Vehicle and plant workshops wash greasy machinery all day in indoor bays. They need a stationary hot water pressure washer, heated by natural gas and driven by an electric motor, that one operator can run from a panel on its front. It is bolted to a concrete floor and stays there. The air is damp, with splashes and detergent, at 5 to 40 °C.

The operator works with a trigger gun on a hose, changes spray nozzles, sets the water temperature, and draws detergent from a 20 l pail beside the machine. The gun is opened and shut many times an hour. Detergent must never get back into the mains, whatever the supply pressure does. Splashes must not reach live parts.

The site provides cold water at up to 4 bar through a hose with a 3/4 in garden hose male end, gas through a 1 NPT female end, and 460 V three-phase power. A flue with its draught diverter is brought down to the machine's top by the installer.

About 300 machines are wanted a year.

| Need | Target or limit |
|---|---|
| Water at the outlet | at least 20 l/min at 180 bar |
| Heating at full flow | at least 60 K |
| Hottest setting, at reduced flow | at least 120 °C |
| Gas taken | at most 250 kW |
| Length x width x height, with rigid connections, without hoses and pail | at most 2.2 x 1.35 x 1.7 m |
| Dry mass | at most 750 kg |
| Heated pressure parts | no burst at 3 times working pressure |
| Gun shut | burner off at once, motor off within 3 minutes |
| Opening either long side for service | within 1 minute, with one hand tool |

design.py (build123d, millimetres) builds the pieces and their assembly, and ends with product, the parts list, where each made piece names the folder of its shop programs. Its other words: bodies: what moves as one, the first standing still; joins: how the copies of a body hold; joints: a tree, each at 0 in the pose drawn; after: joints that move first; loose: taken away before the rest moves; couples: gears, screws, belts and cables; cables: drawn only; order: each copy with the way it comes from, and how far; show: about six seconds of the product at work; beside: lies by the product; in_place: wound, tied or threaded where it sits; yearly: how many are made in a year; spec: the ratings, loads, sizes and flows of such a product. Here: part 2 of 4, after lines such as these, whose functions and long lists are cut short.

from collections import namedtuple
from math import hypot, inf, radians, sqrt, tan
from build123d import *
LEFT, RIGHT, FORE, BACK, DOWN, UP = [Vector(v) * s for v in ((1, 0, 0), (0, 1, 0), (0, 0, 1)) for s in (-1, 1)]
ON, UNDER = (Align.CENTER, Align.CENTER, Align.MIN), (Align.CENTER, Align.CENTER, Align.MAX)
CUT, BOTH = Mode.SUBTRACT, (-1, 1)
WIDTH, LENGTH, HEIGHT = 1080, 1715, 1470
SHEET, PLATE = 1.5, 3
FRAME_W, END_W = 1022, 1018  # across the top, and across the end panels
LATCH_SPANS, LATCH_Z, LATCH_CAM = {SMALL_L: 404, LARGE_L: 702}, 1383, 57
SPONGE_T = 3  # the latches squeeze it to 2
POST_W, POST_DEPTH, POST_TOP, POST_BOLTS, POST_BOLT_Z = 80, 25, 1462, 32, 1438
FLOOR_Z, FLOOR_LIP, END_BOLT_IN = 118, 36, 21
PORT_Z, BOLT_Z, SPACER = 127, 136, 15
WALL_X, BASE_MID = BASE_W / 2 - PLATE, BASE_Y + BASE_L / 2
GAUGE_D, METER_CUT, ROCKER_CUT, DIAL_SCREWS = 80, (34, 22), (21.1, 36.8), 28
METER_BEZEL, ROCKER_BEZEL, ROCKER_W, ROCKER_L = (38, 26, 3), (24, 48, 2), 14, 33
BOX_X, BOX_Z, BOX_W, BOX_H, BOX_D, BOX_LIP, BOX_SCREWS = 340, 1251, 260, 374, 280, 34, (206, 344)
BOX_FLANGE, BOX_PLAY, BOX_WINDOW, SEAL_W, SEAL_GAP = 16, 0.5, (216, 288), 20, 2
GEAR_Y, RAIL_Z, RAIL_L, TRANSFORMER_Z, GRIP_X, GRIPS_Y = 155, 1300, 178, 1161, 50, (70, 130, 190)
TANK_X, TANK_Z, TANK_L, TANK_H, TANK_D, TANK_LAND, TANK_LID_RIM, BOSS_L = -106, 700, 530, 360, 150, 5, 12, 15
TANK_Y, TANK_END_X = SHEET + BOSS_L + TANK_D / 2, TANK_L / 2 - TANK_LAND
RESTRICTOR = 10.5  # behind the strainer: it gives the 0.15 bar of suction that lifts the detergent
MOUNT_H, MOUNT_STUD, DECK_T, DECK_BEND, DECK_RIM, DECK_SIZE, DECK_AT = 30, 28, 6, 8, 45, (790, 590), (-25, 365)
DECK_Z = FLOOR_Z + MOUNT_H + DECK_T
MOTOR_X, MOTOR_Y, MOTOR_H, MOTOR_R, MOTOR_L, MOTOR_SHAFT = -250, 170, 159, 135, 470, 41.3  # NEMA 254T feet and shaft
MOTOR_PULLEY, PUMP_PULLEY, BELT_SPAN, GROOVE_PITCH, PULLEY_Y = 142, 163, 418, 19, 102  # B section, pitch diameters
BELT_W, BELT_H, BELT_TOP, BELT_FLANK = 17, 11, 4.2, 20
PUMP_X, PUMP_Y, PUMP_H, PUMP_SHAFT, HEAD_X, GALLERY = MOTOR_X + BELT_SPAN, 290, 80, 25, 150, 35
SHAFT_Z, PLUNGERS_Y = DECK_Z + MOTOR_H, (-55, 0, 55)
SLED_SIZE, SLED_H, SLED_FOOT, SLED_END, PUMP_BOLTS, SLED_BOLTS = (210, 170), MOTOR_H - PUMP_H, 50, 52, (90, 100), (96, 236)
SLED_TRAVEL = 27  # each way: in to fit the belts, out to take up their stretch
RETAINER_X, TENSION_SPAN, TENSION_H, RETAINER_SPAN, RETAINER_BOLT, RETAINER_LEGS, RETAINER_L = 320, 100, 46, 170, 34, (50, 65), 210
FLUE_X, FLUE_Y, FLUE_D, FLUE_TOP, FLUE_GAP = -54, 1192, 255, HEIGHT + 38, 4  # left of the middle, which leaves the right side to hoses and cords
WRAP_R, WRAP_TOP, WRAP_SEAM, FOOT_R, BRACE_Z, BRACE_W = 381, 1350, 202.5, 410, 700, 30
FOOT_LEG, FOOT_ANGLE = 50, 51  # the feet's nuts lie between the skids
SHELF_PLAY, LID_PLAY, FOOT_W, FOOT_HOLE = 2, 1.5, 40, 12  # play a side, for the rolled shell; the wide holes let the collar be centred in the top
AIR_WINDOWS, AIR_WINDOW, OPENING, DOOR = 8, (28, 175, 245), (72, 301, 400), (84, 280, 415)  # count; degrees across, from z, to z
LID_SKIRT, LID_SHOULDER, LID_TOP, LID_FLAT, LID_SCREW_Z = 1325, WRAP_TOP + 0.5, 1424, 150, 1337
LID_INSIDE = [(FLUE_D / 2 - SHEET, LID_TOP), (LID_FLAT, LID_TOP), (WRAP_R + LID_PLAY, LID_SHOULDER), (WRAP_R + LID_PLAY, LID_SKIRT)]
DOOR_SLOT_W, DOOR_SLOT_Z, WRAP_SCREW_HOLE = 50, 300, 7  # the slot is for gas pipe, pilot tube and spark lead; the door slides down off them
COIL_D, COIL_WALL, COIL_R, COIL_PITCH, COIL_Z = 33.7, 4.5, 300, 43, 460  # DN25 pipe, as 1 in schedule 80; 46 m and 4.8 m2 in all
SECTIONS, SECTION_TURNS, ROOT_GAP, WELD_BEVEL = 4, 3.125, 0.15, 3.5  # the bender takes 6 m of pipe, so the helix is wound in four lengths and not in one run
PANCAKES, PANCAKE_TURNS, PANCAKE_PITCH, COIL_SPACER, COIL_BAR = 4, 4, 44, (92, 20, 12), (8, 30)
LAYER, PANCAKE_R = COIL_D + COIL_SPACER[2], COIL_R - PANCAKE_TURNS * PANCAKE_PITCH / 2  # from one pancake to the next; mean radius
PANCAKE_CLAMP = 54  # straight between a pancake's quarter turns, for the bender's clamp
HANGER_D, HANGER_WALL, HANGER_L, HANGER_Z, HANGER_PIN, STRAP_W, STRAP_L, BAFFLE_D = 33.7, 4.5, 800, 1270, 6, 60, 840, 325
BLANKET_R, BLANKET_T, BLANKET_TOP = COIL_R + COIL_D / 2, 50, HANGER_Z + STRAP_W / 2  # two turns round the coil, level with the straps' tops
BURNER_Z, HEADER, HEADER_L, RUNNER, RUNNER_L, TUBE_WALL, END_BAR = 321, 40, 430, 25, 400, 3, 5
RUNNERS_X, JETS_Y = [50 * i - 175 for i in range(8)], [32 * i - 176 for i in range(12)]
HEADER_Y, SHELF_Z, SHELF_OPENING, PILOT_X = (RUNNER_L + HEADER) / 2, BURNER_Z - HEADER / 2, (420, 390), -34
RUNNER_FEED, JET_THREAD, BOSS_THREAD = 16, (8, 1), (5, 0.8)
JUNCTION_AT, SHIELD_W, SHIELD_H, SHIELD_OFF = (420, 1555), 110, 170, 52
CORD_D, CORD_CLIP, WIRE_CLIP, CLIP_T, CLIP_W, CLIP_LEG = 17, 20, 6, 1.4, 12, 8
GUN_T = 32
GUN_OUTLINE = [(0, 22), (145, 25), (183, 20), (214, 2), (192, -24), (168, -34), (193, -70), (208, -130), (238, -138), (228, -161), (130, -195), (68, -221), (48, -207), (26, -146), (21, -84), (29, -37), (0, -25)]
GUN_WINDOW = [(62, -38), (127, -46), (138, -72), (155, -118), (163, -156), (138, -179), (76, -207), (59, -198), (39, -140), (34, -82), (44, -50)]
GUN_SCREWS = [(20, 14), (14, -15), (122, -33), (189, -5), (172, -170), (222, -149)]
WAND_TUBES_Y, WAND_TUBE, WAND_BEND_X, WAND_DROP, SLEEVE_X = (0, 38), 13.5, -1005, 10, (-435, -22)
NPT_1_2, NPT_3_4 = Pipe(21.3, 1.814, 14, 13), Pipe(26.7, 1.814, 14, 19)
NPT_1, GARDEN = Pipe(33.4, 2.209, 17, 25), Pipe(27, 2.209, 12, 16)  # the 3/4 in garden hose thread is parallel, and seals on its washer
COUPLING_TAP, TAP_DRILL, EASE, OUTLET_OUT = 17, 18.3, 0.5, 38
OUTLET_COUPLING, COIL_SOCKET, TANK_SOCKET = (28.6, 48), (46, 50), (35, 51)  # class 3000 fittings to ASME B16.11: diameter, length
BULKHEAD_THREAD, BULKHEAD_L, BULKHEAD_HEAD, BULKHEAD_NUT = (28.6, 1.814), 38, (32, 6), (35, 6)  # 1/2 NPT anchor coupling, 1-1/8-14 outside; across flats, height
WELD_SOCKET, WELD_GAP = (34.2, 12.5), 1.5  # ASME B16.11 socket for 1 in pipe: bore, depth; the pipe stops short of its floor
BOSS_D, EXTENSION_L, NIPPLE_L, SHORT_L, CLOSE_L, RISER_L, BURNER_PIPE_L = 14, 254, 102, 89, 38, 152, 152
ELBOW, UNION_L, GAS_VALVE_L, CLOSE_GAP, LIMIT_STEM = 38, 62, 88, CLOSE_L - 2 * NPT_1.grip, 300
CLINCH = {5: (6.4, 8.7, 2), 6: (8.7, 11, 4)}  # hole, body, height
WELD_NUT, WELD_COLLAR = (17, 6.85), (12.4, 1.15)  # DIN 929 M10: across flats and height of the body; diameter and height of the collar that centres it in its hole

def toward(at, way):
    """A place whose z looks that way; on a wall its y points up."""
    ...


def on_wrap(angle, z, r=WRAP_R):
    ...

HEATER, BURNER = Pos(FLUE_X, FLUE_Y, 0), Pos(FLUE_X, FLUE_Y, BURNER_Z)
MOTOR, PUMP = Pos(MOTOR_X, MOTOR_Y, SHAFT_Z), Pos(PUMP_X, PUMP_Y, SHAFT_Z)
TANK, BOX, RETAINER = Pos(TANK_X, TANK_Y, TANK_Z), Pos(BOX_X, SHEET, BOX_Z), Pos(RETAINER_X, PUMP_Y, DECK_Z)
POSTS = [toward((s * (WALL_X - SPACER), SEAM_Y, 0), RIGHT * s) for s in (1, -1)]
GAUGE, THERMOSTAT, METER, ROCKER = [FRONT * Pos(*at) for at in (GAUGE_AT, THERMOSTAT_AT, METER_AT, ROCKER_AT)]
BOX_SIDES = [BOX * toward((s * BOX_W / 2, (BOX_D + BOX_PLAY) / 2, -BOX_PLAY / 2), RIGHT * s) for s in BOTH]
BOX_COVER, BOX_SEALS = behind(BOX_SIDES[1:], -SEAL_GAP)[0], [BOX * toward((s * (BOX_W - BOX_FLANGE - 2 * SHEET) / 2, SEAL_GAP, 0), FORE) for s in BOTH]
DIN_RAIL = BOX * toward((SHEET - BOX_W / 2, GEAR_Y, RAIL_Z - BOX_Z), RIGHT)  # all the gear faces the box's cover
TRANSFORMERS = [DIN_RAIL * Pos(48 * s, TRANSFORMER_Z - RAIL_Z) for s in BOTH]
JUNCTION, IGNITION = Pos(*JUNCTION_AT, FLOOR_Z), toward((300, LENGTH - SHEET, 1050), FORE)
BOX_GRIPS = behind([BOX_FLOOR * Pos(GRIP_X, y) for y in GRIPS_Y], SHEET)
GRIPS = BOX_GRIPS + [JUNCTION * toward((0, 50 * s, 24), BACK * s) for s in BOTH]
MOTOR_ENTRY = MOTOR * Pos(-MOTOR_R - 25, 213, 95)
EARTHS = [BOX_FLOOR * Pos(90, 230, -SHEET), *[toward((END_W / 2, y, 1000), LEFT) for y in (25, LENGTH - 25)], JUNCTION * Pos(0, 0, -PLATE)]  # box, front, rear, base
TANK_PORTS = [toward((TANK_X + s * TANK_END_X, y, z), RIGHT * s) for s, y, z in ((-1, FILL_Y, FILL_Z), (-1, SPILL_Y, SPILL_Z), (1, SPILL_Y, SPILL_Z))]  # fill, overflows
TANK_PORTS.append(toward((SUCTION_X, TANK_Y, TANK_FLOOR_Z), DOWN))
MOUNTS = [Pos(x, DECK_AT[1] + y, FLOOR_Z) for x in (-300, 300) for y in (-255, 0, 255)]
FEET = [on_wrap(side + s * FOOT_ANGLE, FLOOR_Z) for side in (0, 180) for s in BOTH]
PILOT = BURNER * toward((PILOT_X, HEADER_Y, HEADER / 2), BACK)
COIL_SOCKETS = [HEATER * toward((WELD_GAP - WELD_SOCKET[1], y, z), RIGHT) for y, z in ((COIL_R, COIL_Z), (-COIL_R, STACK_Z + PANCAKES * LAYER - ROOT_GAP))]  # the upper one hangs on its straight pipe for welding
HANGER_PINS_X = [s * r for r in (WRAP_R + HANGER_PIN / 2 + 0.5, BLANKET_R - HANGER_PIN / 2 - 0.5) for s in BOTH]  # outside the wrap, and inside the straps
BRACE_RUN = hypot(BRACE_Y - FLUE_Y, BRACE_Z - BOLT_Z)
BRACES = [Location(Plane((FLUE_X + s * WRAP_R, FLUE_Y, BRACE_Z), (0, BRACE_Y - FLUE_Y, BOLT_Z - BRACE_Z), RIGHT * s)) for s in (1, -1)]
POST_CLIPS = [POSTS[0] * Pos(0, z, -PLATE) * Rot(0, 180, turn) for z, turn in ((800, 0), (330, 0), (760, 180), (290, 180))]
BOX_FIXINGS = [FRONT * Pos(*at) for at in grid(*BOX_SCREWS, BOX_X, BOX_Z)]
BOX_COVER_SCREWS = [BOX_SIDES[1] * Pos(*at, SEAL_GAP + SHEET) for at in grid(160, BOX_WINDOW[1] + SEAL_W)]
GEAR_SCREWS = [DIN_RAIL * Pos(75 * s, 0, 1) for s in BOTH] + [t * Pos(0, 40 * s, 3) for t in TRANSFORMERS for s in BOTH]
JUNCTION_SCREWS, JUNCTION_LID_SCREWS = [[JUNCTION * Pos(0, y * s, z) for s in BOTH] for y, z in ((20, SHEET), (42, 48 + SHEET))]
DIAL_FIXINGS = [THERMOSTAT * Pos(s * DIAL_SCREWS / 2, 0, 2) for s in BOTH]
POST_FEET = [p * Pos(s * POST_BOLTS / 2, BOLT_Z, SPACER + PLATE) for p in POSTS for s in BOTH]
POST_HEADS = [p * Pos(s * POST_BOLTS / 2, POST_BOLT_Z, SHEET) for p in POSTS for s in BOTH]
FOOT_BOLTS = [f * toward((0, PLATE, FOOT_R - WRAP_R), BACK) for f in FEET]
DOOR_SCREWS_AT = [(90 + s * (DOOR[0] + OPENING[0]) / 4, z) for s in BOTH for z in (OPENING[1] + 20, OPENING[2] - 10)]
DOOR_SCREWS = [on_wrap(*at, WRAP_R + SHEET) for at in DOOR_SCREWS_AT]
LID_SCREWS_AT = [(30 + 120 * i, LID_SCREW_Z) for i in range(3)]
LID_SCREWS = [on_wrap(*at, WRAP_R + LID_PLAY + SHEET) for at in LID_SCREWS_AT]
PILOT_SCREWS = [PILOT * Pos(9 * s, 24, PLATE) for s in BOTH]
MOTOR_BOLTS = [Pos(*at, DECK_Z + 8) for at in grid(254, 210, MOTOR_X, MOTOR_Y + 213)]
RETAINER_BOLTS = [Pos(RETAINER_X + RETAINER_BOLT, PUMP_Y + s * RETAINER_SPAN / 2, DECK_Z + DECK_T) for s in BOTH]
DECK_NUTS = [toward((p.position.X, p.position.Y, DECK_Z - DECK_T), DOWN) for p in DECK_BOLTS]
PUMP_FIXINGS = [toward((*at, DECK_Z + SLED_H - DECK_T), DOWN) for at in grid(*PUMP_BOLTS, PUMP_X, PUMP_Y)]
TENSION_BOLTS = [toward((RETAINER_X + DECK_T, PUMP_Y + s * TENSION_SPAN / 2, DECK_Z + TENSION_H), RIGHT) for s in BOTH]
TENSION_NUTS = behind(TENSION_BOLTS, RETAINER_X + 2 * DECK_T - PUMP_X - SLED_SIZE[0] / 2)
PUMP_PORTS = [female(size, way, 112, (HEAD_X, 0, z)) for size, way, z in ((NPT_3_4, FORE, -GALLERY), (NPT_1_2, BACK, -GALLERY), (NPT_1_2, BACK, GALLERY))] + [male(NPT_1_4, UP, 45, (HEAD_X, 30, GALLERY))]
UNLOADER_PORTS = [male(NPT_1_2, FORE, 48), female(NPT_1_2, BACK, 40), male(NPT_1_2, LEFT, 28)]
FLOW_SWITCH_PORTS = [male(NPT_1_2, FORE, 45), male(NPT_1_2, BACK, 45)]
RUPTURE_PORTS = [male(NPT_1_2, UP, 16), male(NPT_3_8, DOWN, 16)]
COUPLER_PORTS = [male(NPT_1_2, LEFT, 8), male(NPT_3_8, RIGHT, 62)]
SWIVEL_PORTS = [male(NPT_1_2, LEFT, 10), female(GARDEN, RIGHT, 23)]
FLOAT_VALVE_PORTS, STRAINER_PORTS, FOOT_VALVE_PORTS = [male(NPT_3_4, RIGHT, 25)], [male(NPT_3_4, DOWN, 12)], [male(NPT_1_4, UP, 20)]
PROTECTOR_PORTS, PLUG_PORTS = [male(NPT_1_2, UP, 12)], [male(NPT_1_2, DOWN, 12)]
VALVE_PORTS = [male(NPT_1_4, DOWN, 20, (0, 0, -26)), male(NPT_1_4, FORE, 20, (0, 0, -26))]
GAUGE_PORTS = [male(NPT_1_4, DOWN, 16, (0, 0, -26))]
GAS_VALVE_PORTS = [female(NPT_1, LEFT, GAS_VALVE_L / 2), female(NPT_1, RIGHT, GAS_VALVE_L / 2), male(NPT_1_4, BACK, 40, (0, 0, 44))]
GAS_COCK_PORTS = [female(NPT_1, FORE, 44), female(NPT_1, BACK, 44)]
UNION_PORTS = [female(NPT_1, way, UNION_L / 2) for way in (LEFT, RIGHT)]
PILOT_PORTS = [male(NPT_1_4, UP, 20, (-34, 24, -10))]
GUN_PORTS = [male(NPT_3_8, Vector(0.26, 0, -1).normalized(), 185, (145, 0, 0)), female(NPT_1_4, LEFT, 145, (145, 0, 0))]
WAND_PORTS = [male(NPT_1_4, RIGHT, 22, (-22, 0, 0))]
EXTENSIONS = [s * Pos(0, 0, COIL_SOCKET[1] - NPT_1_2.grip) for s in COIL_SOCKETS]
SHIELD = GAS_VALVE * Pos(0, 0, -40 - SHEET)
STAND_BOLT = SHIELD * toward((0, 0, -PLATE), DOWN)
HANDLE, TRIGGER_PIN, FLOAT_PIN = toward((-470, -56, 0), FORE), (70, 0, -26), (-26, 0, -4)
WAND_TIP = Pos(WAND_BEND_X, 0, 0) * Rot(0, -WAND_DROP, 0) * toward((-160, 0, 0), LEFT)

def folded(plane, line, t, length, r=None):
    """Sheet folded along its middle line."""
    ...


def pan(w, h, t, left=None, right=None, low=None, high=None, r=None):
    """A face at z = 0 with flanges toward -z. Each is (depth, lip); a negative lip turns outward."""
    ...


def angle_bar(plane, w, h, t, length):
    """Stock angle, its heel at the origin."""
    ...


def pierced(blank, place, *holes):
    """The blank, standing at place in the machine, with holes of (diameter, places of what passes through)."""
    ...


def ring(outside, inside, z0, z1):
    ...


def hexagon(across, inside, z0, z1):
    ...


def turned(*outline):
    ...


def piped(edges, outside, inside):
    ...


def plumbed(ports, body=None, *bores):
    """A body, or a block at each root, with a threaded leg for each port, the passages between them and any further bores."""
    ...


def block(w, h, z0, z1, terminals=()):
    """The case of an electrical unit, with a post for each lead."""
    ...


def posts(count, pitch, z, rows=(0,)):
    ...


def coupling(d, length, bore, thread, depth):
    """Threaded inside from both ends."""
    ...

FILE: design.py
UPRIGHTS = [p * Rot(-90, 0, 0) for p in POSTS]
POST_HOLES = [(9, [p * Pos(0, 0, -SPACER) for p in POST_FEET[:2]] + POST_HEADS[:2]), (CLINCH[5][0], POST_CLIPS)]

def make_post():  # stock channel
    with BuildPart() as channel:
        with BuildSketch(Plane.XY.offset(FLOOR_Z)):
            with Locations((0, POST_DEPTH / 2)):
                Rectangle(POST_W, POST_DEPTH)
            with Locations((0, POST_DEPTH / 2 + PLATE)):
                Rectangle(POST_W - 2 * PLATE, POST_DEPTH, mode=CUT)
        extrude(amount=POST_TOP - FLOOR_Z)
    return pierced(channel.part, UPRIGHTS[0], *POST_HOLES)


def make_sponge_strip():
    return block(LENGTH - 20, 13, 0, SPONGE_T)


def make_latch():
    with BuildPart() as barrel:
        add(ring(19, 10.1, -22, 0))
        Box(16, 20, 50, mode=Mode.INTERSECT)
        add(turned((5.05, 0), (14, 0), (14, 2), (12, 4), (5.05, 4)))
    return barrel.part


def make_latch_cam():
    grip = (WIDTH - FRAME_W) / 2 + SHEET  # to the back of the top's skirt
    with BuildPart() as cam:
        add(ring(10, 0, -grip, 3))
        add(hexagon(5, 0, -3, 3), mode=CUT)
        with BuildSketch(Plane.XY.offset(-grip)):
            SlotCenterPoint((0, (LATCH_CAM - 9) / 2), (0, 0), 18)
        extrude(amount=-3)
    return cam.part


# ---------------------------------------------------------------- electrical box and tank
def make_electrical_box():
    blank = Plane.XZ.reverse().offset(BOX_D).location * pan(BOX_W, BOX_H, SHEET, low=(BOX_D, BOX_LIP), high=(BOX_D, BOX_LIP))
    return pierced(blank, BOX, (CLINCH[5][0], BOX_FIXINGS), (26.9, BOX_GRIPS), (5, EARTHS[:1]))


def box_wall():
    """It is welded into the box all round, its corners too."""
    return pan(BOX_D - 2 * SHEET - BOX_PLAY, BOX_H - 2 * SHEET - BOX_PLAY, SHEET, *[(BOX_FLANGE, 0)] * 4)


def make_box_side():
    return pierced(box_wall(), BOX_SIDES[0], (3.8, GEAR_SCREWS))


def make_box_frame():
    with BuildPart() as frame:
        add(box_wall())
        with BuildSketch():
            RectangleRounded(*BOX_WINDOW, 3)
        extrude(amount=-SHEET, mode=CUT)
    return pierced(frame.part, BOX_SIDES[1], (CLINCH[5][0], BOX_COVER_SCREWS))


def make_box_cover():
    """Its flanges stand outward, and keep it flat on the seal."""
    w, h = [side + 2 * SEAL_W for side in BOX_WINDOW]
    return pierced(pan(w + 8, h + 4, SHEET, *[(BOX_FLANGE, 0)] * 2), BOX_COVER, (5.5, BOX_COVER_SCREWS))


def make_cover_seal():
    with BuildPart() as seal:
        with BuildSketch():
            Rectangle(*[side + 2 * SEAL_W for side in BOX_WINDOW])
            Rectangle(*BOX_WINDOW, mode=CUT)
        extrude(amount=SPONGE_T)
    return pierced(seal.part, BOX_SIDES[1], (5.5, BOX_COVER_SCREWS))


def make_box_seal():  # between the box's lips, against the front panel
    return block(13, BOX_H - 2 * BOX_LIP, 0, SPONGE_T)


def make_tank_trough():
    x, z = TANK_END_X - SHEET / 2, TANK_H / 2 - TANK_LAND
    blank = folded(Plane.XZ, [(-x, TANK_H / 2), (-x, -z), (x, -z), (x, TANK_H / 2)], SHEET, TANK_D - 2 * SHEET)
    return pierced(blank, TANK, (TANK_SOCKET[0] + 0.2, TANK_PORTS))


def make_tank_wall():
    with BuildPart() as wall:
        with BuildSketch():
            RectangleRounded(TANK_L, TANK_H, 2)
        extrude(amount=-SHEET)
    return wall.part


def make_tank_lid():
    """It lies on the tank's rim and keeps dirt out; the tank breathes through its overflows."""
    return pan(TANK_L + 5 * SHEET, TANK_D + 5 * SHEET, SHEET, *[(TANK_LID_RIM, 0)] * 4)

def make_tank_socket():
    return coupling(*TANK_SOCKET, 23.5, NPT_3_4, COUPLING_TAP)


def make_tank_boss():
    with BuildPart() as boss:
        add(ring(BOSS_D, BOSS_THREAD[0], 0, BOSS_L))  # tapped through; the tank's wall closes it
        chamfer(boss.edges().filter_by(GeomType.CIRCLE).sort_by(SortBy.RADIUS)[-2:], EASE)
    return boss.part


def make_float_valve():
    with BuildPart() as body:
        Box(30, 30, 30)
        with Locations(Pos(FLOAT_PIN) * Pos(2, 0)):
            Box(22, 16, 16)
            Box(24, 6.4, 18, mode=CUT)
        with Locations(toward(FLOAT_PIN, BACK)):
            Cylinder(2.05, 16, mode=CUT)
    return plumbed(FLOAT_VALVE_PORTS, body.part, ring(10, 0, -15, 0))


def make_float():
    with BuildPart() as arm:
        with Locations(toward((0, 0, 0), BACK)):
            Cylinder(6, 6)
            Cylinder(2, 16)
        with Locations(toward((0, 0, 0), (-1, 0, -0.4))):
            add(turned((0, 0), (2.5, 0), (2.5, 220), (28, 224), (44, 246), (44, 310), (28, 332), (0, 336)))
    return arm.part


def basket(r, height, slots):
    with BuildPart() as sieve:
        add(turned((0, 0), (r, 0), (r, height), (0, height), (0, height - 2), (r - 2, height - 2), (r - 2, 3), (0, 3)))
        with Locations((0, 0, height / 2 + 1)), PolarLocations(r - 1, slots):
            Box(6, 2, height - 12, mode=CUT)
    return sieve.part


def make_strainer():
    return plumbed(STRAINER_PORTS, basket(20, 45, 12)) + ring(NPT_3_4.d - 2, RESTRICTOR, -20, -17)


def make_foot_valve():  # its check valve keeps the tank from siphoning into the pail
    return plumbed(FOOT_VALVE_PORTS, Rot(180, 0, 0) * basket(12, 32, 10))


# ---------------------------------------------------------------- drive
def make_platform():
    rim = (DECK_RIM, 0)  # the rims carry the belts' pull from pump to motor
    blank = Rot(180, 0, 0) * pan(*DECK_SIZE, DECK_T, low=rim, high=rim, r=DECK_BEND)
    return pierced(blank, Pos(*DECK_AT, DECK_Z - DECK_T), (11, [m * Pos(0, 0, MOUNT_H) for m in MOUNTS]), (WELD_COLLAR[0] + 0.2, DECK_NUTS))


def make_pump_rail():
    foot = (SLED_H, -SLED_FOOT)
    with BuildPart() as rail:
        add(pan(*SLED_SIZE, DECK_T, right=(SLED_END, 0), low=foot, high=foot, r=DECK_BEND))
        with BuildSketch(Plane.XY.offset(-SLED_H)):
            with GridLocations(*SLED_BOLTS, 2, 2):
                SlotCenterToCenter(2 * SLED_TRAVEL, 11)
        extrude(amount=DECK_T, mode=CUT)
    return pierced(rail.part, Pos(PUMP_X, PUMP_Y, DECK_Z + SLED_H), (11, PUMP_FIXINGS + TENSION_NUTS))


def make_retainer():
    return pierced(angle_bar(Plane.XZ, *RETAINER_LEGS, DECK_T, RETAINER_L), RETAINER, (11, RETAINER_BOLTS + TENSION_BOLTS))


def make_mount():
    top = MOUNT_H + MOUNT_STUD
    return turned((0, -MOUNT_STUD), (5, -MOUNT_STUD), (5, 0), (25, 0), (25, MOUNT_H), (5, MOUNT_H), (5, top), (0, top))


def make_motor():
    r = MOTOR_R
    with BuildPart() as motor:
        with Locations(toward((0, 0, 0), BACK)):
            add(turned((21, 0), (50, 0), (55, 18), (r - 15, 25), (r, 45), (r, MOTOR_L - 45), (r - 25, MOTOR_L), (0, MOTOR_L), (0, 60), (21, 60)))
            with PolarLocations(90, 12):
                Box(45, 12, 60, mode=CUT)  # air slots
        for s in BOTH:
            with Locations((122 * s, 213, -MOTOR_H)):
                Box(56, 260, 8, align=ON)
            with Locations((99 * s, 213, -MOTOR_H)):
                Box(10, 260, 80, align=ON)
        with Locations((-r, 213, 30)):
            Box(110, 130, 130)  # terminal box
        with Locations(toward((0, 213, r + 18), RIGHT)):
            add(ring(46, 26, -5, 5))  # lifting eye
    return pierced(motor.part, MOTOR, (13.5, MOTOR_BOLTS), (26.7, [MOTOR_ENTRY]))


def keyed_shaft(d, key, rise, y0, y1):
    with BuildPart() as shaft:
        with Locations(toward((0, 0, 0), BACK)):
            add(ring(d, 0, y0, y1))
        with Locations((0, y0 + 2, 0)):
            Box(key, 80, d / 2 + rise, align=(Align.CENTER, Align.MIN, Align.MIN))
    return shaft.part


def make_motor_shaft():
    return keyed_shaft(MOTOR_SHAFT, 9.5, 4, -100, 59.8)


def make_pump():
    with BuildPart() as pump:
        Box(170, 200, 2 * PUMP_H)
        chamfer(pump.edges().filter_by(Axis.Y).group_by(Axis.Z)[-1], 20)
        with Locations((0, 0, PUMP_H)):
            add(hexagon(28, 0, 0, 18))  # oil filler
            with GridLocations(12, 130, 9, 2):
                Box(4, 50, 10)  # cooling ribs
        with Locations((100, 0, 0)):
            Box(40, 170, 90)  # plunger guides
        with Locations((HEAD_X, 0, 0)):
            Box(70, 200, 120)  # brass head
            for y in PLUNGERS_Y:
                with Locations(toward((35, y, -GALLERY), RIGHT), toward((35, y, GALLERY), RIGHT)):
                    add(hexagon(30, 0, 0, 10))  # valve caps
            with Locations(toward((0, 0, -GALLERY), BACK), toward((0, 0, GALLERY), BACK)):
                Cylinder(6.5, 130, mode=CUT)
        with Locations(toward((0, -100, 0), FORE)):
            add(ring(100, 0, 0, 25))
            add(ring(PUMP_SHAFT + 0.1, 0, -40, 25), mode=CUT)
        with Locations((0, 0, -PUMP_H)), GridLocations(*PUMP_BOLTS, 2, 2):
            Cylinder(5, 18, align=ON, mode=CUT)
    return plumbed(PUMP_PORTS, pump.part, *[Pos(HEAD_X, y) * ring(10, 0, -GALLERY, GALLERY) for y in PLUNGERS_Y])


def make_pump_shaft():
    return keyed_shaft(PUMP_SHAFT, 8, 3, -220, -60.2)


def pulley(pitch_d, bore, key, rise):
    """Three B grooves, keyway and M8 set screw."""
    r, root = pitch_d / 2 + BELT_TOP, BELT_W / 2 - 15 * tan(radians(BELT_FLANK))
    grooves = [(r - down, GROOVE_PITCH * i + z) for i in (-1, 0, 1) for down, z in ((0, -BELT_W / 2), (15, -root), (15, root), (0, BELT_W / 2))]
    hub = bore / 2 + rise + 11
    with BuildPart() as wheel:
        add(turned((bore / 2, -32), (hub, -32), (hub, -10), (r - 24, -10), (r - 24, -32), (r, -32), *grooves, (r, 32), (r - 24, 32), (r - 24, 10), (hub, 10), (hub, 50), (bore / 2, 50)))
        Box(key, bore / 2 + rise + 0.2, 100, align=(Align.CENTER, Align.MIN, Align.CENTER), mode=CUT)
        with Locations(toward((0, 0, 41), BACK)):
            Cylinder(4, hub, align=ON, mode=CUT)
    return wheel.part


def make_belt():
    r1, r2 = MOTOR_PULLEY / 2, PUMP_PULLEY / 2
    out = Vector((r1 - r2) / BELT_SPAN, sqrt(1 - ((r1 - r2) / BELT_SPAN) ** 2))
    a, b, low = out * r1, out * r2 + (BELT_SPAN, 0), BELT_W / 2 - BELT_H * tan(radians(BELT_FLANK))
    with BuildPart() as belt:
        with BuildLine() as pitch_line:
            Line(a, b)
            ThreePointArc(b, (BELT_SPAN + r2, 0), (b.X, -b.Y))
            Line((b.X, -b.Y), (a.X, -a.Y))
            ThreePointArc((a.X, -a.Y), (-r1, 0), a)
        with BuildSketch(Plane(a, x_dir=out, z_dir=b - a)):
            Polygon((BELT_TOP, -BELT_W / 2), (BELT_TOP, BELT_W / 2), (BELT_TOP - BELT_H, low), (BELT_TOP - BELT_H, -low), align=None)
        sweep(path=pitch_line.wire())
    return belt.part


def make_pump_protector():
    return plumbed(PROTECTOR_PORTS, ring(22, 0, -30, 0))


def make_flow_switch():
    return plumbed(FLOW_SWITCH_PORTS, block(30, 56, -16, 36, FLOW_POSTS))


def make_rupture_disk():
    return plumbed(RUPTURE_PORTS, hexagon(30, 0, -10, 10)) + ring(22, 0, 0, 0.5)


def sensor(head):
    """It screws into the manifold and closes its port."""
    return head + hexagon(24, 0, -12, 0) + ring(NPT_1_2.d, 0, -12 - NPT_1_2.grip, -12)


def make_thermostat_bulb():
    return sensor(ring(5, 0, -46, 10))


def make_limit_switch():
    """Its stem reaches through the nipple into the coil's outlet, in the fire, so that it opens in still water too."""
    return sensor(block(18, 16, 0, 30, SWITCH_POSTS) + ring(6, 0, -12 - NPT_1_2.grip - LIMIT_STEM, 0))


def make_quick_coupling():
    sleeve = turned((0, -8), (9, -8), (9, 22), (16, 22), (16, 28), (15, 29), (16, 30), (16, 36), (15, 37), (16, 38), (16, 44), (0, 44))
    return plumbed(COUPLER_PORTS, Rot(0, 90, 0) * sleeve)


def make_inlet_swivel():
    return plumbed(SWIVEL_PORTS, Rot(0, 90, 0) * ring(24, 0, -10, 2))


def make_inlet_coupling():
    across, head = BULKHEAD_HEAD
    return coupling(BULKHEAD_THREAD[0], BULKHEAD_L, TAP_DRILL, NPT_1_2, COUPLING_TAP) + hexagon(across, NPT_1_2.d, BULKHEAD_L - head, BULKHEAD_L)


def make_inlet_screen():
    return turned((8, 0), (GARDEN.d / 2 + 0.3, 0), (GARDEN.d / 2 + 0.3, 3), (9, 3), (5.5, 12), (5, 12), (8, 3))


def make_unloader():
    return plumbed(UNLOADER_PORTS, turned((0, -30), (20, -30), (20, 40), (28, 45), (24, 110), (8, 110), (8, 125), (0, 125)))


# ---------------------------------------------------------------- heater
def sector(angle, z0, z1, r0, r1):
    """Part of a round wall, centred on the rear."""
    with BuildPart() as piece:
        with BuildSketch(Plane.XZ):
            Polygon((r0, z0), (r1, z0), (r1, z1), (r0, z1), align=None)
        revolve(revolution_arc=angle)
    return piece.part.rotate(Axis.Z, 90 - angle / 2)


def pipe_windows():
    """Where the coil's two pipes leave: middle angle, degrees across, from z, to z."""
    for socket in COIL_SOCKETS:
        y, z = socket.position.Y - FLUE_Y, socket.position.Z
        yield Vector(sqrt(WRAP_R ** 2 - y * y), y).get_signed_angle(RIGHT), 8, z - 15, z + 15


HANGER_HOLES = [(0, HANGER_Z), (180, HANGER_Z)]
WRAP_HOLES = [(HANGER_D + 0.5, HANGER_HOLES), (5, DOOR_SCREWS_AT + LID_SCREWS_AT + [(0, BRACE_Z), (180, BRACE_Z)])]  # the screws' holes are drilled after rolling
WRAP_WINDOWS = [(90, *OPENING), *pipe_windows(), *[(360 * i / AIR_WINDOWS, *AIR_WINDOW) for i in range(AIR_WINDOWS)]]


def make_wrap():
    with BuildPart() as wrap:
        add(ring(2 * WRAP_R, 2 * (WRAP_R - SHEET), FLOOR_Z, WRAP_TOP), rotation=(0, 0, WRAP_SEAM))
        for middle, *size in WRAP_WINDOWS:
            add(sector(*size, WRAP_R - 5, WRAP_R + 5), rotation=(0, 0, middle - 90), mode=CUT)
    return pierced(wrap.part, HEATER, *[(d, [on_wrap(*at) for at in ats]) for d, ats in WRAP_HOLES])


def make_burner_door():
    with BuildPart() as door:
        add(sector(*DOOR, WRAP_R, WRAP_R + SHEET))
        with Locations((0, WRAP_R, DOOR_SLOT_Z)):
            Box(DOOR_SLOT_W, 20, DOOR[2], align=ON, mode=CUT)
    return pierced(door.part, HEATER, (WRAP_SCREW_HOLE, DOOR_SCREWS))


def make_heat_shield():  # stands between the burner door and the gas valve, with air on both sides
    line = [(20, SHEET / 2), (-SHIELD_OFF, SHEET / 2), (-SHIELD_OFF, SHIELD_H)]
    return pierced(folded(Plane.YZ, line, SHEET, SHIELD_W), SHIELD, (9, [STAND_BOLT]))


def make_wrap_foot():  # four more, upside down inside the wrap, carry the shelf
    return pierced(angle_bar(Plane.YZ, FOOT_LEG, FOOT_LEG, PLATE, FOOT_W), FEET[0], (FOOT_HOLE, FOOT_BOLTS[:1]))


def wrap_brace(place):  # from the wrap out to the base's side
    low, high = PLATE / 2, WALL_X - SPACER - PLATE / 2 - abs(place.position.X)
    with BuildPart() as brace:
        add(folded(Plane.XZ, [(0, low), (40, low), (BRACE_RUN - 40, high), (BRACE_RUN, high)], PLATE, BRACE_W))
        for at, hole in (((0, 0, low), WRAP_SCREW_HOLE), ((BRACE_RUN, 0, high), FOOT_HOLE)):
            with Locations(at):
                Cylinder(BRACE_W / 2, PLATE)
                Cylinder(hole / 2, PLATE, mode=CUT)
    return brace.part


def make_brace():
    return wrap_brace(BRACES[0])


def make_left_brace():
    return wrap_brace(BRACES[1])


def lid_line():
    with BuildLine() as inside:
        FilletPolyline(LID_INSIDE, radius=4 * SHEET)
    return inside.wire()


def make_wrap_lid():
    with BuildPart() as lid:
        with BuildSketch(Plane.XZ):
            with BuildLine():
                add(lid_line())
                offset(amount=SHEET, side=Side.LEFT)
            make_face()
        revolve()
    return pierced(lid.part, HEATER, (WRAP_SCREW_HOLE, LID_SCREWS))


def make_flue_collar():
    return ring(FLUE_D, FLUE_D - 2 * SHEET, 0, FLUE_TOP - LID_TOP - SHEET)


def make_blanket():  # wrapped round the coil and banded to it
    r = BLANKET_R + BLANKET_T
    with BuildPart() as blanket:
        add(ring(2 * r, 2 * BLANKET_R, SHELF_Z, BLANKET_TOP))
        with Locations((0, r, OPENING[2])):
            Box(HEADER_L + 3 * END_BAR, r, OPENING[2], align=UNDER, mode=CUT)
        with Locations(*[HEATER.inverse() * e for e in EXTENSIONS]):
            Cylinder(NPT_1_2.d / 2 + 0.5, WRAP_R, align=ON, mode=CUT)
        with Locations(toward((0, 0, HANGER_Z), RIGHT)):
            Cylinder(HANGER_D / 2 + 0.5, HANGER_L, mode=CUT)
    return blanket.part


def coil_pipe(edges):
    """Its ends are bevelled for the butt welds."""
    pipe = piped(edges, COIL_D, COIL_D - 2 * COIL_WALL)
    return chamfer([end.outer_wire().edge() for end in pipe.faces().filter_by(GeomType.PLANE)], WELD_BEVEL)


def make_coil_section():  # wound to the left from the rear, an eighth of a turn at a time
    rise, start = COIL_PITCH / 8, Vector(0, COIL_R)
    eighth = TangentArc(start, start.rotate(Axis.Z, 45) + UP * rise, tangent=(-2 * COIL_R * tan(radians(45 / 2)), 0, rise)).edge()
    return coil_pipe([Location((0, 0, rise * i), 45 * i) * eighth for i in range(round(8 * SECTION_TURNS))])


def pancake_line():
    """A flat spiral in quarter turns, from the rear inward; its first and last half turn each rise half a layer."""
    quarters, step = 4 * PANCAKE_TURNS, PANCAKE_PITCH / 4
    spokes = [Vector(0, COIL_R - i * step).rotate(Axis.Z, 90 * i) for i in range(quarters + 1)]
    corners = [a + b + UP * z for a, b, z in zip(spokes, spokes[1:], [0, *[LAYER / 2] * (quarters - 2), LAYER])]
    with BuildLine() as spiral:
        FilletPolyline(spokes[0], *corners, spokes[-1] + UP * LAYER, radius=[COIL_R - (i + 0.5) * step - PANCAKE_CLAMP / 2 for i in range(quarters)])
    return spiral.wire().order_edges()


def make_coil_pancake():
    return coil_pipe(pancake_line())


def make_coil_spacer():  # keeps the pancakes apart
    with BuildPart() as bar:
        Box(*COIL_SPACER, align=ON)
    return bar.part


def make_coil_socket():
    (d, length), (bore, depth) = COIL_SOCKET, WELD_SOCKET
    with BuildPart() as socket:
        add(ring(d, TAP_DRILL, 0, length))
        Cylinder(bore / 2, depth, align=ON, mode=CUT)
        add(ring(NPT_1_2.d, 0, length - COUPLING_TAP, length), mode=CUT)
    return socket.part

def make_coil_strap():
    with BuildPart() as strap:
        with BuildSketch():
            with Locations((0, STRAP_W / 2)):
                RectangleRounded(STRAP_W, STRAP_L, 5, align=(Align.CENTER, Align.MAX))
            Circle(HANGER_D / 2 + 0.25, mode=CUT)
        extrude(amount=PLATE)
    return strap.part


def make_coil_bar():  # the pancakes hang from it
    with BuildPart() as bar:
        Box(2 * COIL_R + COIL_D, *COIL_BAR, align=ON)
    return bar.part


def make_baffle():  # closes the middle, so that the hot gas passes between the turns
    return ring(BAFFLE_D, 0, 0, PLATE)


def make_coil_hanger():
    with BuildPart() as pipe:
        with Locations(toward((0, 0, 0), RIGHT)):
            add(ring(HANGER_D, HANGER_D - 2 * HANGER_WALL, -HANGER_L / 2, HANGER_L / 2))
        with Locations(*[(x, 0) for x in HANGER_PINS_X]):
            Cylinder(HANGER_PIN / 2, 2 * HANGER_D, mode=CUT)
    return pipe.part


def box_tube(size, length):
    with BuildPart() as tube:
        with BuildSketch(Plane.YZ):
            RectangleRounded(size, size, TUBE_WALL)
            Rectangle(size - 2 * TUBE_WALL, size - 2 * TUBE_WALL, mode=CUT)
        extrude(amount=length / 2, both=True)
    return tube.part


def make_burner_header():
    return pierced(box_tube(HEADER, HEADER_L), Pos(), (RUNNER_FEED, [toward((x, -HEADER / 2, 0), FORE) for x in RUNNERS_X]), (NPT_1.bore, [toward((0, HEADER / 2, 0), BACK)]))


def make_burner_runner():  # tapped M8 x 1 for its jets
    return pierced(box_tube(RUNNER, RUNNER_L), Pos(), (JET_THREAD[0], [Pos(x, 0, RUNNER / 2) for x in JETS_Y]))


def flat_bar(length):
    with BuildPart() as bar:
        Box(length, END_BAR, HEADER)
    return bar.part


def make_burner_end_bar():
    return flat_bar(HEADER_L + 2 * END_BAR)


def make_header_cap():
    return flat_bar(HEADER)


def make_burner_pipe():
    return ring(NPT_1.d, NPT_1.bore, 0, BURNER_PIPE_L)


def make_burner_shelf():  # carries the burner and the blanket
    with BuildPart() as shelf:
        with BuildSketch():
            Circle(WRAP_R - SHEET - SHELF_PLAY)
            RectangleRounded(*SHELF_OPENING, 10, mode=CUT)
        extrude(amount=-PLATE)
    return shelf.part


def make_pilot_bracket():
    with BuildPart() as bracket:
        Box(36, 36, PLATE, align=(Align.CENTER, Align.MIN, Align.MIN))
    return pierced(bracket.part, PILOT, (5.5, PILOT_SCREWS))


def make_jet():
    with BuildPart() as jet:
        add(turned((2, -6), (4, -6), (4, 0), (4.5, 0), (4.5, 45), (3.5, 45), (3.5, 10), (0.7, 10), (0.7, 8), (2, 8)))
        add(hexagon(11, 8, 0, 8))
        with Locations((0, 0, 15)):
            Box(4, 10, 6, mode=CUT)  # primary air
    return jet.part


def make_pilot():
    with BuildPart() as pilot:
        with Locations((-15, 24, -10)):
            Box(66, 26, 20)
        with Locations((-34, 24, -10)):
            add(ring(14, 5, -45, 0))  # burner hood
            Cylinder(2.5, 10, align=UNDER, mode=CUT)
        with Locations((-22, 30, -10)):
            add(ring(5, 0, -45, 16))  # spark and flame rod
        with Locations((0, 24)), GridLocations(18, 1, 2, 1):
            Cylinder(2.5, 12, align=UNDER, mode=CUT)
    return plumbed(PILOT_PORTS, pilot.part)


GAS_VALVE_POSTS = posts(3, 16, 126)  # main, pilot, common


def make_gas_valve():
    with BuildPart() as valve:
        add(block(70, 70, -40, 60))
        add(ring(96, 0, 60, 70))  # diaphragm
        add(block(56, 56, 70, 120, GAS_VALVE_POSTS))
        with Locations((0, 0, -40)):
            Cylinder(4, 15, align=ON, mode=CUT)
    return plumbed(GAS_VALVE_PORTS, valve.part, ring(4, 0, 0, 44))


def make_union():
    return plumbed(UNION_PORTS, toward((0, 0, 0), RIGHT) * (hexagon(56, 0, -12, 12) + ring(46, 0, -UNION_L / 2, UNION_L / 2)))


def make_gas_cock():
    with BuildPart() as cock:
        add(plumbed(GAS_COCK_PORTS, ring(52, 0, -26, 26)))
        add(ring(42.1, 0, -20, 26), mode=CUT)
    return cock.part


def make_gas_cock_plug():
    with BuildPart() as plug:
        add(ring(42, 0, -20, 32))
        with Locations((0, 40, 34)):
            Box(18, 110, 4)
        with Locations(toward((0, 0, 0), BACK)):
            Cylinder(NPT_1.bore / 2, 50, mode=CUT)
    return plug.part


# ---------------------------------------------------------------- controls
BUTTON_POSTS, LAMP_POSTS, METER_POSTS, ROCKER_POSTS = posts(2, 14, -56), posts(2, 5, -36), posts(2, 16, -46), posts(2, 10, -23)
THERMOSTAT_POSTS, SWITCH_POSTS, FLOW_POSTS = posts(3, 14, -37.5), posts(2, 8, 36), posts(2, 8, 42)
CONTACTOR_POSTS, TIMER_POSTS, TERMINAL_POSTS = posts(5, 10, 106, (50, -70)), posts(2, 10, 86, (30, 0, -30)), posts(4, 12, 46, (20, -20))
TRANSFORMER_POSTS, IGNITION_POSTS = posts(2, 40, 86, (-15, 15)), posts(7, 16, 51, (-30,))


def scale_ticks(count, r, length):
    with BuildPart() as ticks:
        with PolarLocations(r, count, -45, 270, endpoint=True):
            Box(length, 0.8, 0.6)
    return ticks.part


def make_gauge():
    with BuildPart() as case:
        add(turned((0, -32), (GAUGE_D / 2, -32), (GAUGE_D / 2, 0), (46, 0), (46, 4), (43, 7), (36, 7), (36, 6), (38, 6), (38, 4), (36, 4), (36, 0), (1.55, 0), (1.55, -5), (0, -5)))
        add(scale_ticks(26, 31, 6), mode=CUT)
    return plumbed(GAUGE_PORTS, case.part)


def make_gauge_needle():
    with BuildPart() as needle:
        add(ring(3, 0, -5, 1))
        with BuildSketch(Plane.XY.offset(1)):
            Polygon((-12, -2.5), (30, -0.4), (30, 0.4), (-12, 2.5), align=None, rotation=225)
            Circle(4)
        extrude(amount=1)
    return needle.part


def make_thermostat():
    with BuildPart() as body:
        add(block(44, 36, -SHEET, -31.5, THERMOSTAT_POSTS))
        Cylinder(3.05, 15, align=UNDER, mode=CUT)
        with GridLocations(DIAL_SCREWS, 1, 2, 1):
            Cylinder(2, 9, align=UNDER, mode=CUT)
    return body.part


def make_dial():
    with BuildPart() as dial:
        add(ring(72, 10, 0, 2))
        with Locations((0, 0, 2)):
            add(scale_ticks(13, 31, 6), mode=CUT)
    return pierced(dial.part, THERMOSTAT, (4.5, DIAL_FIXINGS))


def make_thermostat_knob():
    with BuildPart() as knob:
        add(turned((0, -15), (3, -15), (3, 7), (22, 7), (22, 2.5), (27, 2.5), (27, 18), (24, 21), (0, 21)))
        with Locations((0, 0, 6)), PolarLocations(27, 30):
            Box(1.6, 2, 20, align=ON, mode=CUT)
        with Locations(Rot(0, 0, 225) * Pos(18, 0, 21)):
            Box(10, 1.2, 1, mode=CUT)  # pointer
    return knob.part


def make_needle_valve():
    with BuildPart() as valve:
        add(block(26, 26, -SHEET, -39))
        add(ring(16, 0, -SHEET, 16))
        add(ring(8.1, 0, -12, 16), mode=CUT)
    return plumbed(VALVE_PORTS, valve.part)


def make_valve_handle():
    with BuildPart() as handle:
        with BuildSketch(Plane.XY.offset(28)) as cross:
            Rectangle(72, 14)
            Rectangle(14, 72)
            fillet(cross.vertices(), 3)
        extrude(amount=9)
        add(ring(8, 0, -12, 28))
        add(hexagon(10, 0, 37, 41))
    return handle.part


def make_button_barrel():
    return turned((0, -14), (11, -14), (11, 0), (15, 0), (15, 9), (13, 11), (11.4, 11), (11.4, 1), (0, 1))


def make_button_cap():
    return turned((0, 5), (11.3, 5), (11.3, 18), (10.3, 19), (0, 19))


def make_contact_block():
    with BuildPart() as contacts:
        add(ring(29, 22, -16, -SHEET))
        add(block(24, 16, -16, -50, BUTTON_POSTS))
    return contacts.part


def snap_in(cut, bezel, depth, terminals):
    """A case that snaps into its cut-out from the front."""
    with BuildPart() as case:
        Box(*bezel, align=ON)
        add(block(cut[0] - 0.2, cut[1] - 0.2, 0, -depth, terminals))
        with BuildSketch(Plane.XZ):
            Polygon((cut[0] / 2 - 0.1, -SHEET), (cut[0] / 2 + 0.5, -SHEET), (cut[0] / 2 - 0.1, -10), align=None)
            mirror(about=Plane.YZ)
        extrude(amount=4, both=True)
    return case.part


def make_hour_meter():
    with BuildPart() as meter:
        add(snap_in(METER_CUT, METER_BEZEL, 40, METER_POSTS))
        with Locations((0, 0, 3)), GridLocations(4.6, 1, 6, 1):
            Box(3.8, 7, 2, mode=CUT)  # digit windows
    return meter.part


def make_rocker_housing():
    with BuildPart() as housing:
        add(snap_in(ROCKER_CUT, ROCKER_BEZEL, 17, ROCKER_POSTS))
        chamfer(housing.faces().sort_by(Axis.Z)[-1].edges(), 1)
        Box(ROCKER_W + 0.2, ROCKER_L + 1.5, 16, mode=CUT)
        with Locations(toward((0, 0, 0), RIGHT)):
            Cylinder(1.05, ROCKER_W + 3.2, mode=CUT)
    return housing.part


def make_rocker():
    end = ROCKER_L / 2
    with BuildPart() as rocker:
        with BuildSketch(Plane.YZ):
            Polygon((-end, -2), (end, -2), (end, 3), (0, 4), (2 - end, 9), align=None)
        extrude(amount=ROCKER_W / 2, both=True)
        with Locations(toward((0, 0, 0), RIGHT)):
            Cylinder(1, ROCKER_W + 3)
    return rocker.part


def make_lamp():
    with BuildPart() as lamp:
        add(turned((0, -30), (6, -30), (6, 0), (7, 0), (7, 3), (5, 5), (0, 5)))
        with Locations(*LAMP_POSTS):
            Cylinder(1, 6, align=UNDER)
    return lamp.part


def make_grommet():
    return turned((5.5, 2), (10.5, 2), (10.5, 0), (8, 0), (8, -SHEET), (10.5, -SHEET), (10.5, -3.5), (5.5, -3.5))


def make_nozzle():
    with BuildPart() as nozzle:
        add(turned((0, -14), (5, -14), (5.95, -12), (5.95, 2), (7, 2), (7, 6), (9, 18), (0, 18)))  # 1/4 in quick-connect plug
        with BuildSketch(Plane.XY.offset(18)):
            RectangleRounded(20, 23, 6)
            Circle(4.5, mode=CUT)
        extrude(amount=4)
        Cylinder(0.9, 40, mode=CUT)
    return nozzle.part


def make_din_rail():
    with BuildPart() as rail:
        with BuildSketch(Plane.YZ):  # 35 x 7.5 top-hat rail
            Polygon((0, 0), (13.5, 0), (13.5, 6.5), (17.5, 6.5), (17.5, 7.5), (12.5, 7.5), (12.5, 1), (0, 1), align=None)
            mirror(about=Plane.YZ)
        extrude(amount=RAIL_L / 2, both=True)
    return pierced(rail.part, DIN_RAIL, (5.5, GEAR_SCREWS[:2]))


def rail_gear(w, h, depth, terminals):
    with BuildPart() as unit:
        add(block(w, h, 0, depth, terminals))
        with BuildSketch(Plane.YZ):  # clips for the 35 mm rail
            Polygon((17.5, 0), (17.5, -1.1), (16.8, -1.1), (16.8, -1.6), (17.9, -4), (19, -4), (19, 0), align=None)
            mirror(about=Plane.YZ)
        extrude(amount=w / 2, both=True)
    return unit.part


def make_transformer():
    with BuildPart() as transformer:
        add(block(80, 96, 0, 3))
        add(block(76, 56, 3, 80, TRANSFORMER_POSTS))
    return pierced(transformer.part, TRANSFORMERS[0], (5.5, GEAR_SCREWS[2:4]))


def make_ignition_control():
    with BuildPart() as control:
        add(block(120, 90, 0, 45, IGNITION_POSTS))
        with GridLocations(100, 1, 2, 1):
            Cylinder(2.5, 14, align=ON, mode=CUT)
    return control.part


def make_junction_box():
    with BuildPart() as box:
        add(block(54, 100, 0, 48))
        add(block(54 - 2 * SHEET, 100 - 2 * SHEET, SHEET, 48), mode=CUT)
        with Locations((0, 0, 48)), GridLocations(1, 86, 1, 2):
            Box(14, 12, SHEET, align=UNDER)
    return pierced(box.part, JUNCTION, (26.9, GRIPS[3:]), (5.5, JUNCTION_SCREWS + EARTHS[3:]), (3.8, JUNCTION_LID_SCREWS))


def make_junction_cover():
    return pierced(block(54, 100, 48, 48 + SHEET), JUNCTION, (5.5, JUNCTION_LID_SCREWS))


def make_cord_grip():
    with BuildPart() as grip:
        add(ring(26.7, 18, -9, 20))  # 3/4 NPT
        add(hexagon(30, 18, 0, 6))
        add(hexagon(30, 18, 9, 20))
    return grip.part


def clip_eye(d):
    return Pos(-d / 2 - CLIP_LEG, 0, d / 2 + CLIP_T)


def make_clip(d):
    """A P-clip drawn closed, with its screw at the origin and the cable along y."""
    with BuildPart() as clip:
        with Locations((CLIP_W / 2, 0)):
            Box(d / 2 + CLIP_LEG + CLIP_W / 2, CLIP_W, 2 * CLIP_T, align=(Align.MAX, Align.CENTER, Align.MIN))
        with Locations(clip_eye(d) * Rot(90, 0, 0)):
            Cylinder(d / 2 + CLIP_T - 0.1, CLIP_W)
            Cylinder(d / 2, CLIP_W, mode=CUT)
        Cylinder(5.3 / 2, 4 * CLIP_T, mode=CUT)
    return clip.part


# ---------------------------------------------------------------- gun, wand and hoses
def engraved(body, pattern, thickness):
    """The pattern, sunk into both sides."""
    return body - [extrude(Plane.XZ.offset(s * thickness / 2) * pattern, 1.5, both=True) for s in BOTH]


def make_gun():
    with BuildPart() as shell:
        with BuildSketch(Plane.XZ) as side:
            Polygon(*GUN_OUTLINE, align=None)
            Polygon(*GUN_WINDOW, align=None, mode=CUT)
            fillet(side.vertices(), 8)
        extrude(amount=GUN_T / 2, both=True)
        chamfer(shell.faces().filter_by(Plane.XZ).edges(), 3)
        with Locations((84, 0, -34)):
            Box(60, 14.4, 36, mode=CUT)  # slot for the trigger
        with Locations(toward(TRIGGER_PIN, BACK)):
            Cylinder(2.05, 24, mode=CUT)
    with BuildSketch() as relief:
        with Locations((76, -13)):
            RectangleRounded(96, 24, 3)  # label recess
        with Locations((80, 12)), GridLocations(14, 1, 6, 1):
            Rectangle(5, 14, rotation=-10)
        with Locations((172, 5)), GridLocations(11, 1, 2, 1):
            Rectangle(4, 18, rotation=-35)
        with Locations(*GUN_SCREWS):
            Circle(3.5)
        with Locations(Pos(172, -100) * Rot(0, 0, 18)), GridLocations(9, 11, 3, 9):
            Rectangle(6, 7)  # chequered grip
    return engraved(plumbed(GUN_PORTS, shell.part), relief.sketch, GUN_T)


def make_trigger():
    with BuildPart() as trigger:
        with BuildSketch(Plane.XZ) as blade:
            Polygon((-7, 7), (-9, -16), (26, -43), (30, -72), (19, -146), (11, -160), (25, -157), (42, -110), (49, -42), (12, -12), (7, 7), align=None)
            fillet(blade.vertices(), 3)
        extrude(amount=7, both=True)
        with Locations(toward((0, 0, 0), BACK)):
            Cylinder(2, 23.8)
    return engraved(trigger.part, Pos(35, -85) * SlotOverall(44, 3, rotation=83), 14)  # the safety catch's groove


def make_wand():
    with BuildPart() as wand:
        with Locations((-470, 8, 0)):
            Box(36, 90, 30)  # valve block
        with Locations(HANDLE):
            add(hexagon(26, 0, -20, 0))
            add(ring(10.1, 0, -25, 0), mode=CUT)
        with Locations(toward((-470, 0, 0), RIGHT)):
            add(ring(WAND_TUBE, 0, 0, 448))
        for y, end in zip(WAND_TUBES_Y, (120, 70)):
            with BuildLine(mode=Mode.PRIVATE) as run:
                FilletPolyline((-488, y), (WAND_BEND_X, y), (WAND_TIP * Pos(-y, 0, end)).position, radius=150)
            add(piped(run.edges(), WAND_TUBE, 6))
            with Locations(toward((-915, y, 0), LEFT)):
                add(ring(17, 10, 0, 40))
        with Locations(WAND_TIP):
            add(turned((3, 120), (12, 120), (14, 124), (14, 134), (0.9, 134), (0.9, 130), (3, 128)))  # coupler and nozzle
        with Locations(*[toward((-490, y, 0), RIGHT) for y in WAND_TUBES_Y[1:]]):
            Cylinder(3, 20, align=ON, mode=CUT)
        with Locations(toward((-490, 0, 0), RIGHT)):
            Cylinder(3, 470, align=ON, mode=CUT)
        with Locations((-470, 19, 0)):
            Box(8, 46, 4, mode=CUT)  # to the soap tube
    return plumbed(WAND_PORTS, wand.part)


def make_wand_sleeve():
    middle, length = sum(SLEEVE_X) / 2, SLEEVE_X[1] - SLEEVE_X[0] - 10
    with BuildPart() as sleeve:
        Box(length, GUN_T, 48)
        fillet(sleeve.edges(), 6)
        with BuildSketch(Plane.XY.offset(24)):
            with Locations(*[(x, 0) for x in (-135, -55, 55, 135)]):
                SlotOverall(68, 7)
        extrude(amount=-3, mode=CUT)
        with Locations(toward((0, 0, 0), RIGHT)):
            Cylinder(WAND_TUBE / 2, length, mode=CUT)
    with BuildSketch() as vents:
        for s in BOTH:
            with Locations(*[(x + 11 * i, 8 * s) for x in (-165, -85, 25, 105) for i in range(6)]):
                Rectangle(5, 14, rotation=-28 * s)
        with GridLocations(length - 22, 28, 2, 2):
            Circle(3.5)
    return Pos(middle, 0) * engraved(sleeve.part, vents.sketch, GUN_T)


def make_wand_shroud():
    with BuildPart() as shroud:
        for z, y, w, h in ((0, 19, 70, 30), (30, 19, 76, 36), (80, 17, 72, 36), (119, 0.5, 35, 33)):
            with BuildSketch(Plane.XY.offset(z)), Locations((-y, 0)):
                SlotOverall(w, h)
        loft(ruled=True)
        with Locations(*[(-y, 0) for y in WAND_TUBES_Y]):
            Cylinder(WAND_TUBE / 2, 120, align=ON, mode=CUT)
    return shroud.part


def make_wand_handle():
    with BuildPart() as handle:
        add(turned((0, -25), (5, -25), (5, 1), (20, 1), (20, 12), (32, 12), (32, 22), (21, 28), (21, 230), (24, 232), (24, 244), (20, 249), (0, 249)))
        with Locations((0, 0, 130)), PolarLocations(21, 12):
            Box(4, 4, 190, mode=CUT)
    return handle.part


def make_hose(section, first, corners, last, guards=(0, 0)):
    """A hose on swivel nuts; guards: how many runs and bends at each end carry a sleeve."""
    ends = [(place * port.face, port.size) for place, port in filter(None, (first, last))]
    d, bore, bend = section
    tips = [(face * Pos(0, 0, size.grip + d + 8)).position for face, size in ends]
    points = [tips[0], *map(Vector, corners), *tips[1:]]
    for (face, _), tip, i in zip(ends, tips, (1, -2)):  # it leaves each nut straight
        way = (face * Pos(0, 0, 1)).position - face.position
        points[i] = tip + way * (points[i] - tip).dot(way)
    runs, edges, at = [b - a for a, b in zip(points, points[1:])], [], points[0]
    room = [r.length * (0.95 if i in (0, len(runs) - 1) else 0.5) for i, r in enumerate(runs)]
    for corner, u, v, back in zip(points[1:], runs, runs[1:], map(min, room, room[1:])):
        back = min(back, bend * tan(radians(u.get_angle(v) / 2)))
        start, end = corner - u.normalized() * back, corner + v.normalized() * back
        edges += ([Edge.make_line(at, start)] if (start - at).length > 1e-6 else []) + [Edge.make_tangent_arc(start, u, end)]
        at = end
    edges.append(Edge.make_line(at, points[-1]))
    cuts = (0, guards[0], len(edges) - guards[1], len(edges))
    with BuildPart() as hose:
        for i, outside in enumerate((d + 5, d, d + 5)):
            if cuts[i] < cuts[i + 1]:
                add(piped(edges[cuts[i]:cuts[i + 1]], outside, bore))
        for face, size in ends:
            with Locations(face):
                add(hexagon(size.d + 5, size.d, 0, size.grip))
                add(ring(max(d, size.d) + 3, min(bore, size.bore) + 1, size.grip, size.grip + d + 10))
    return hose.part
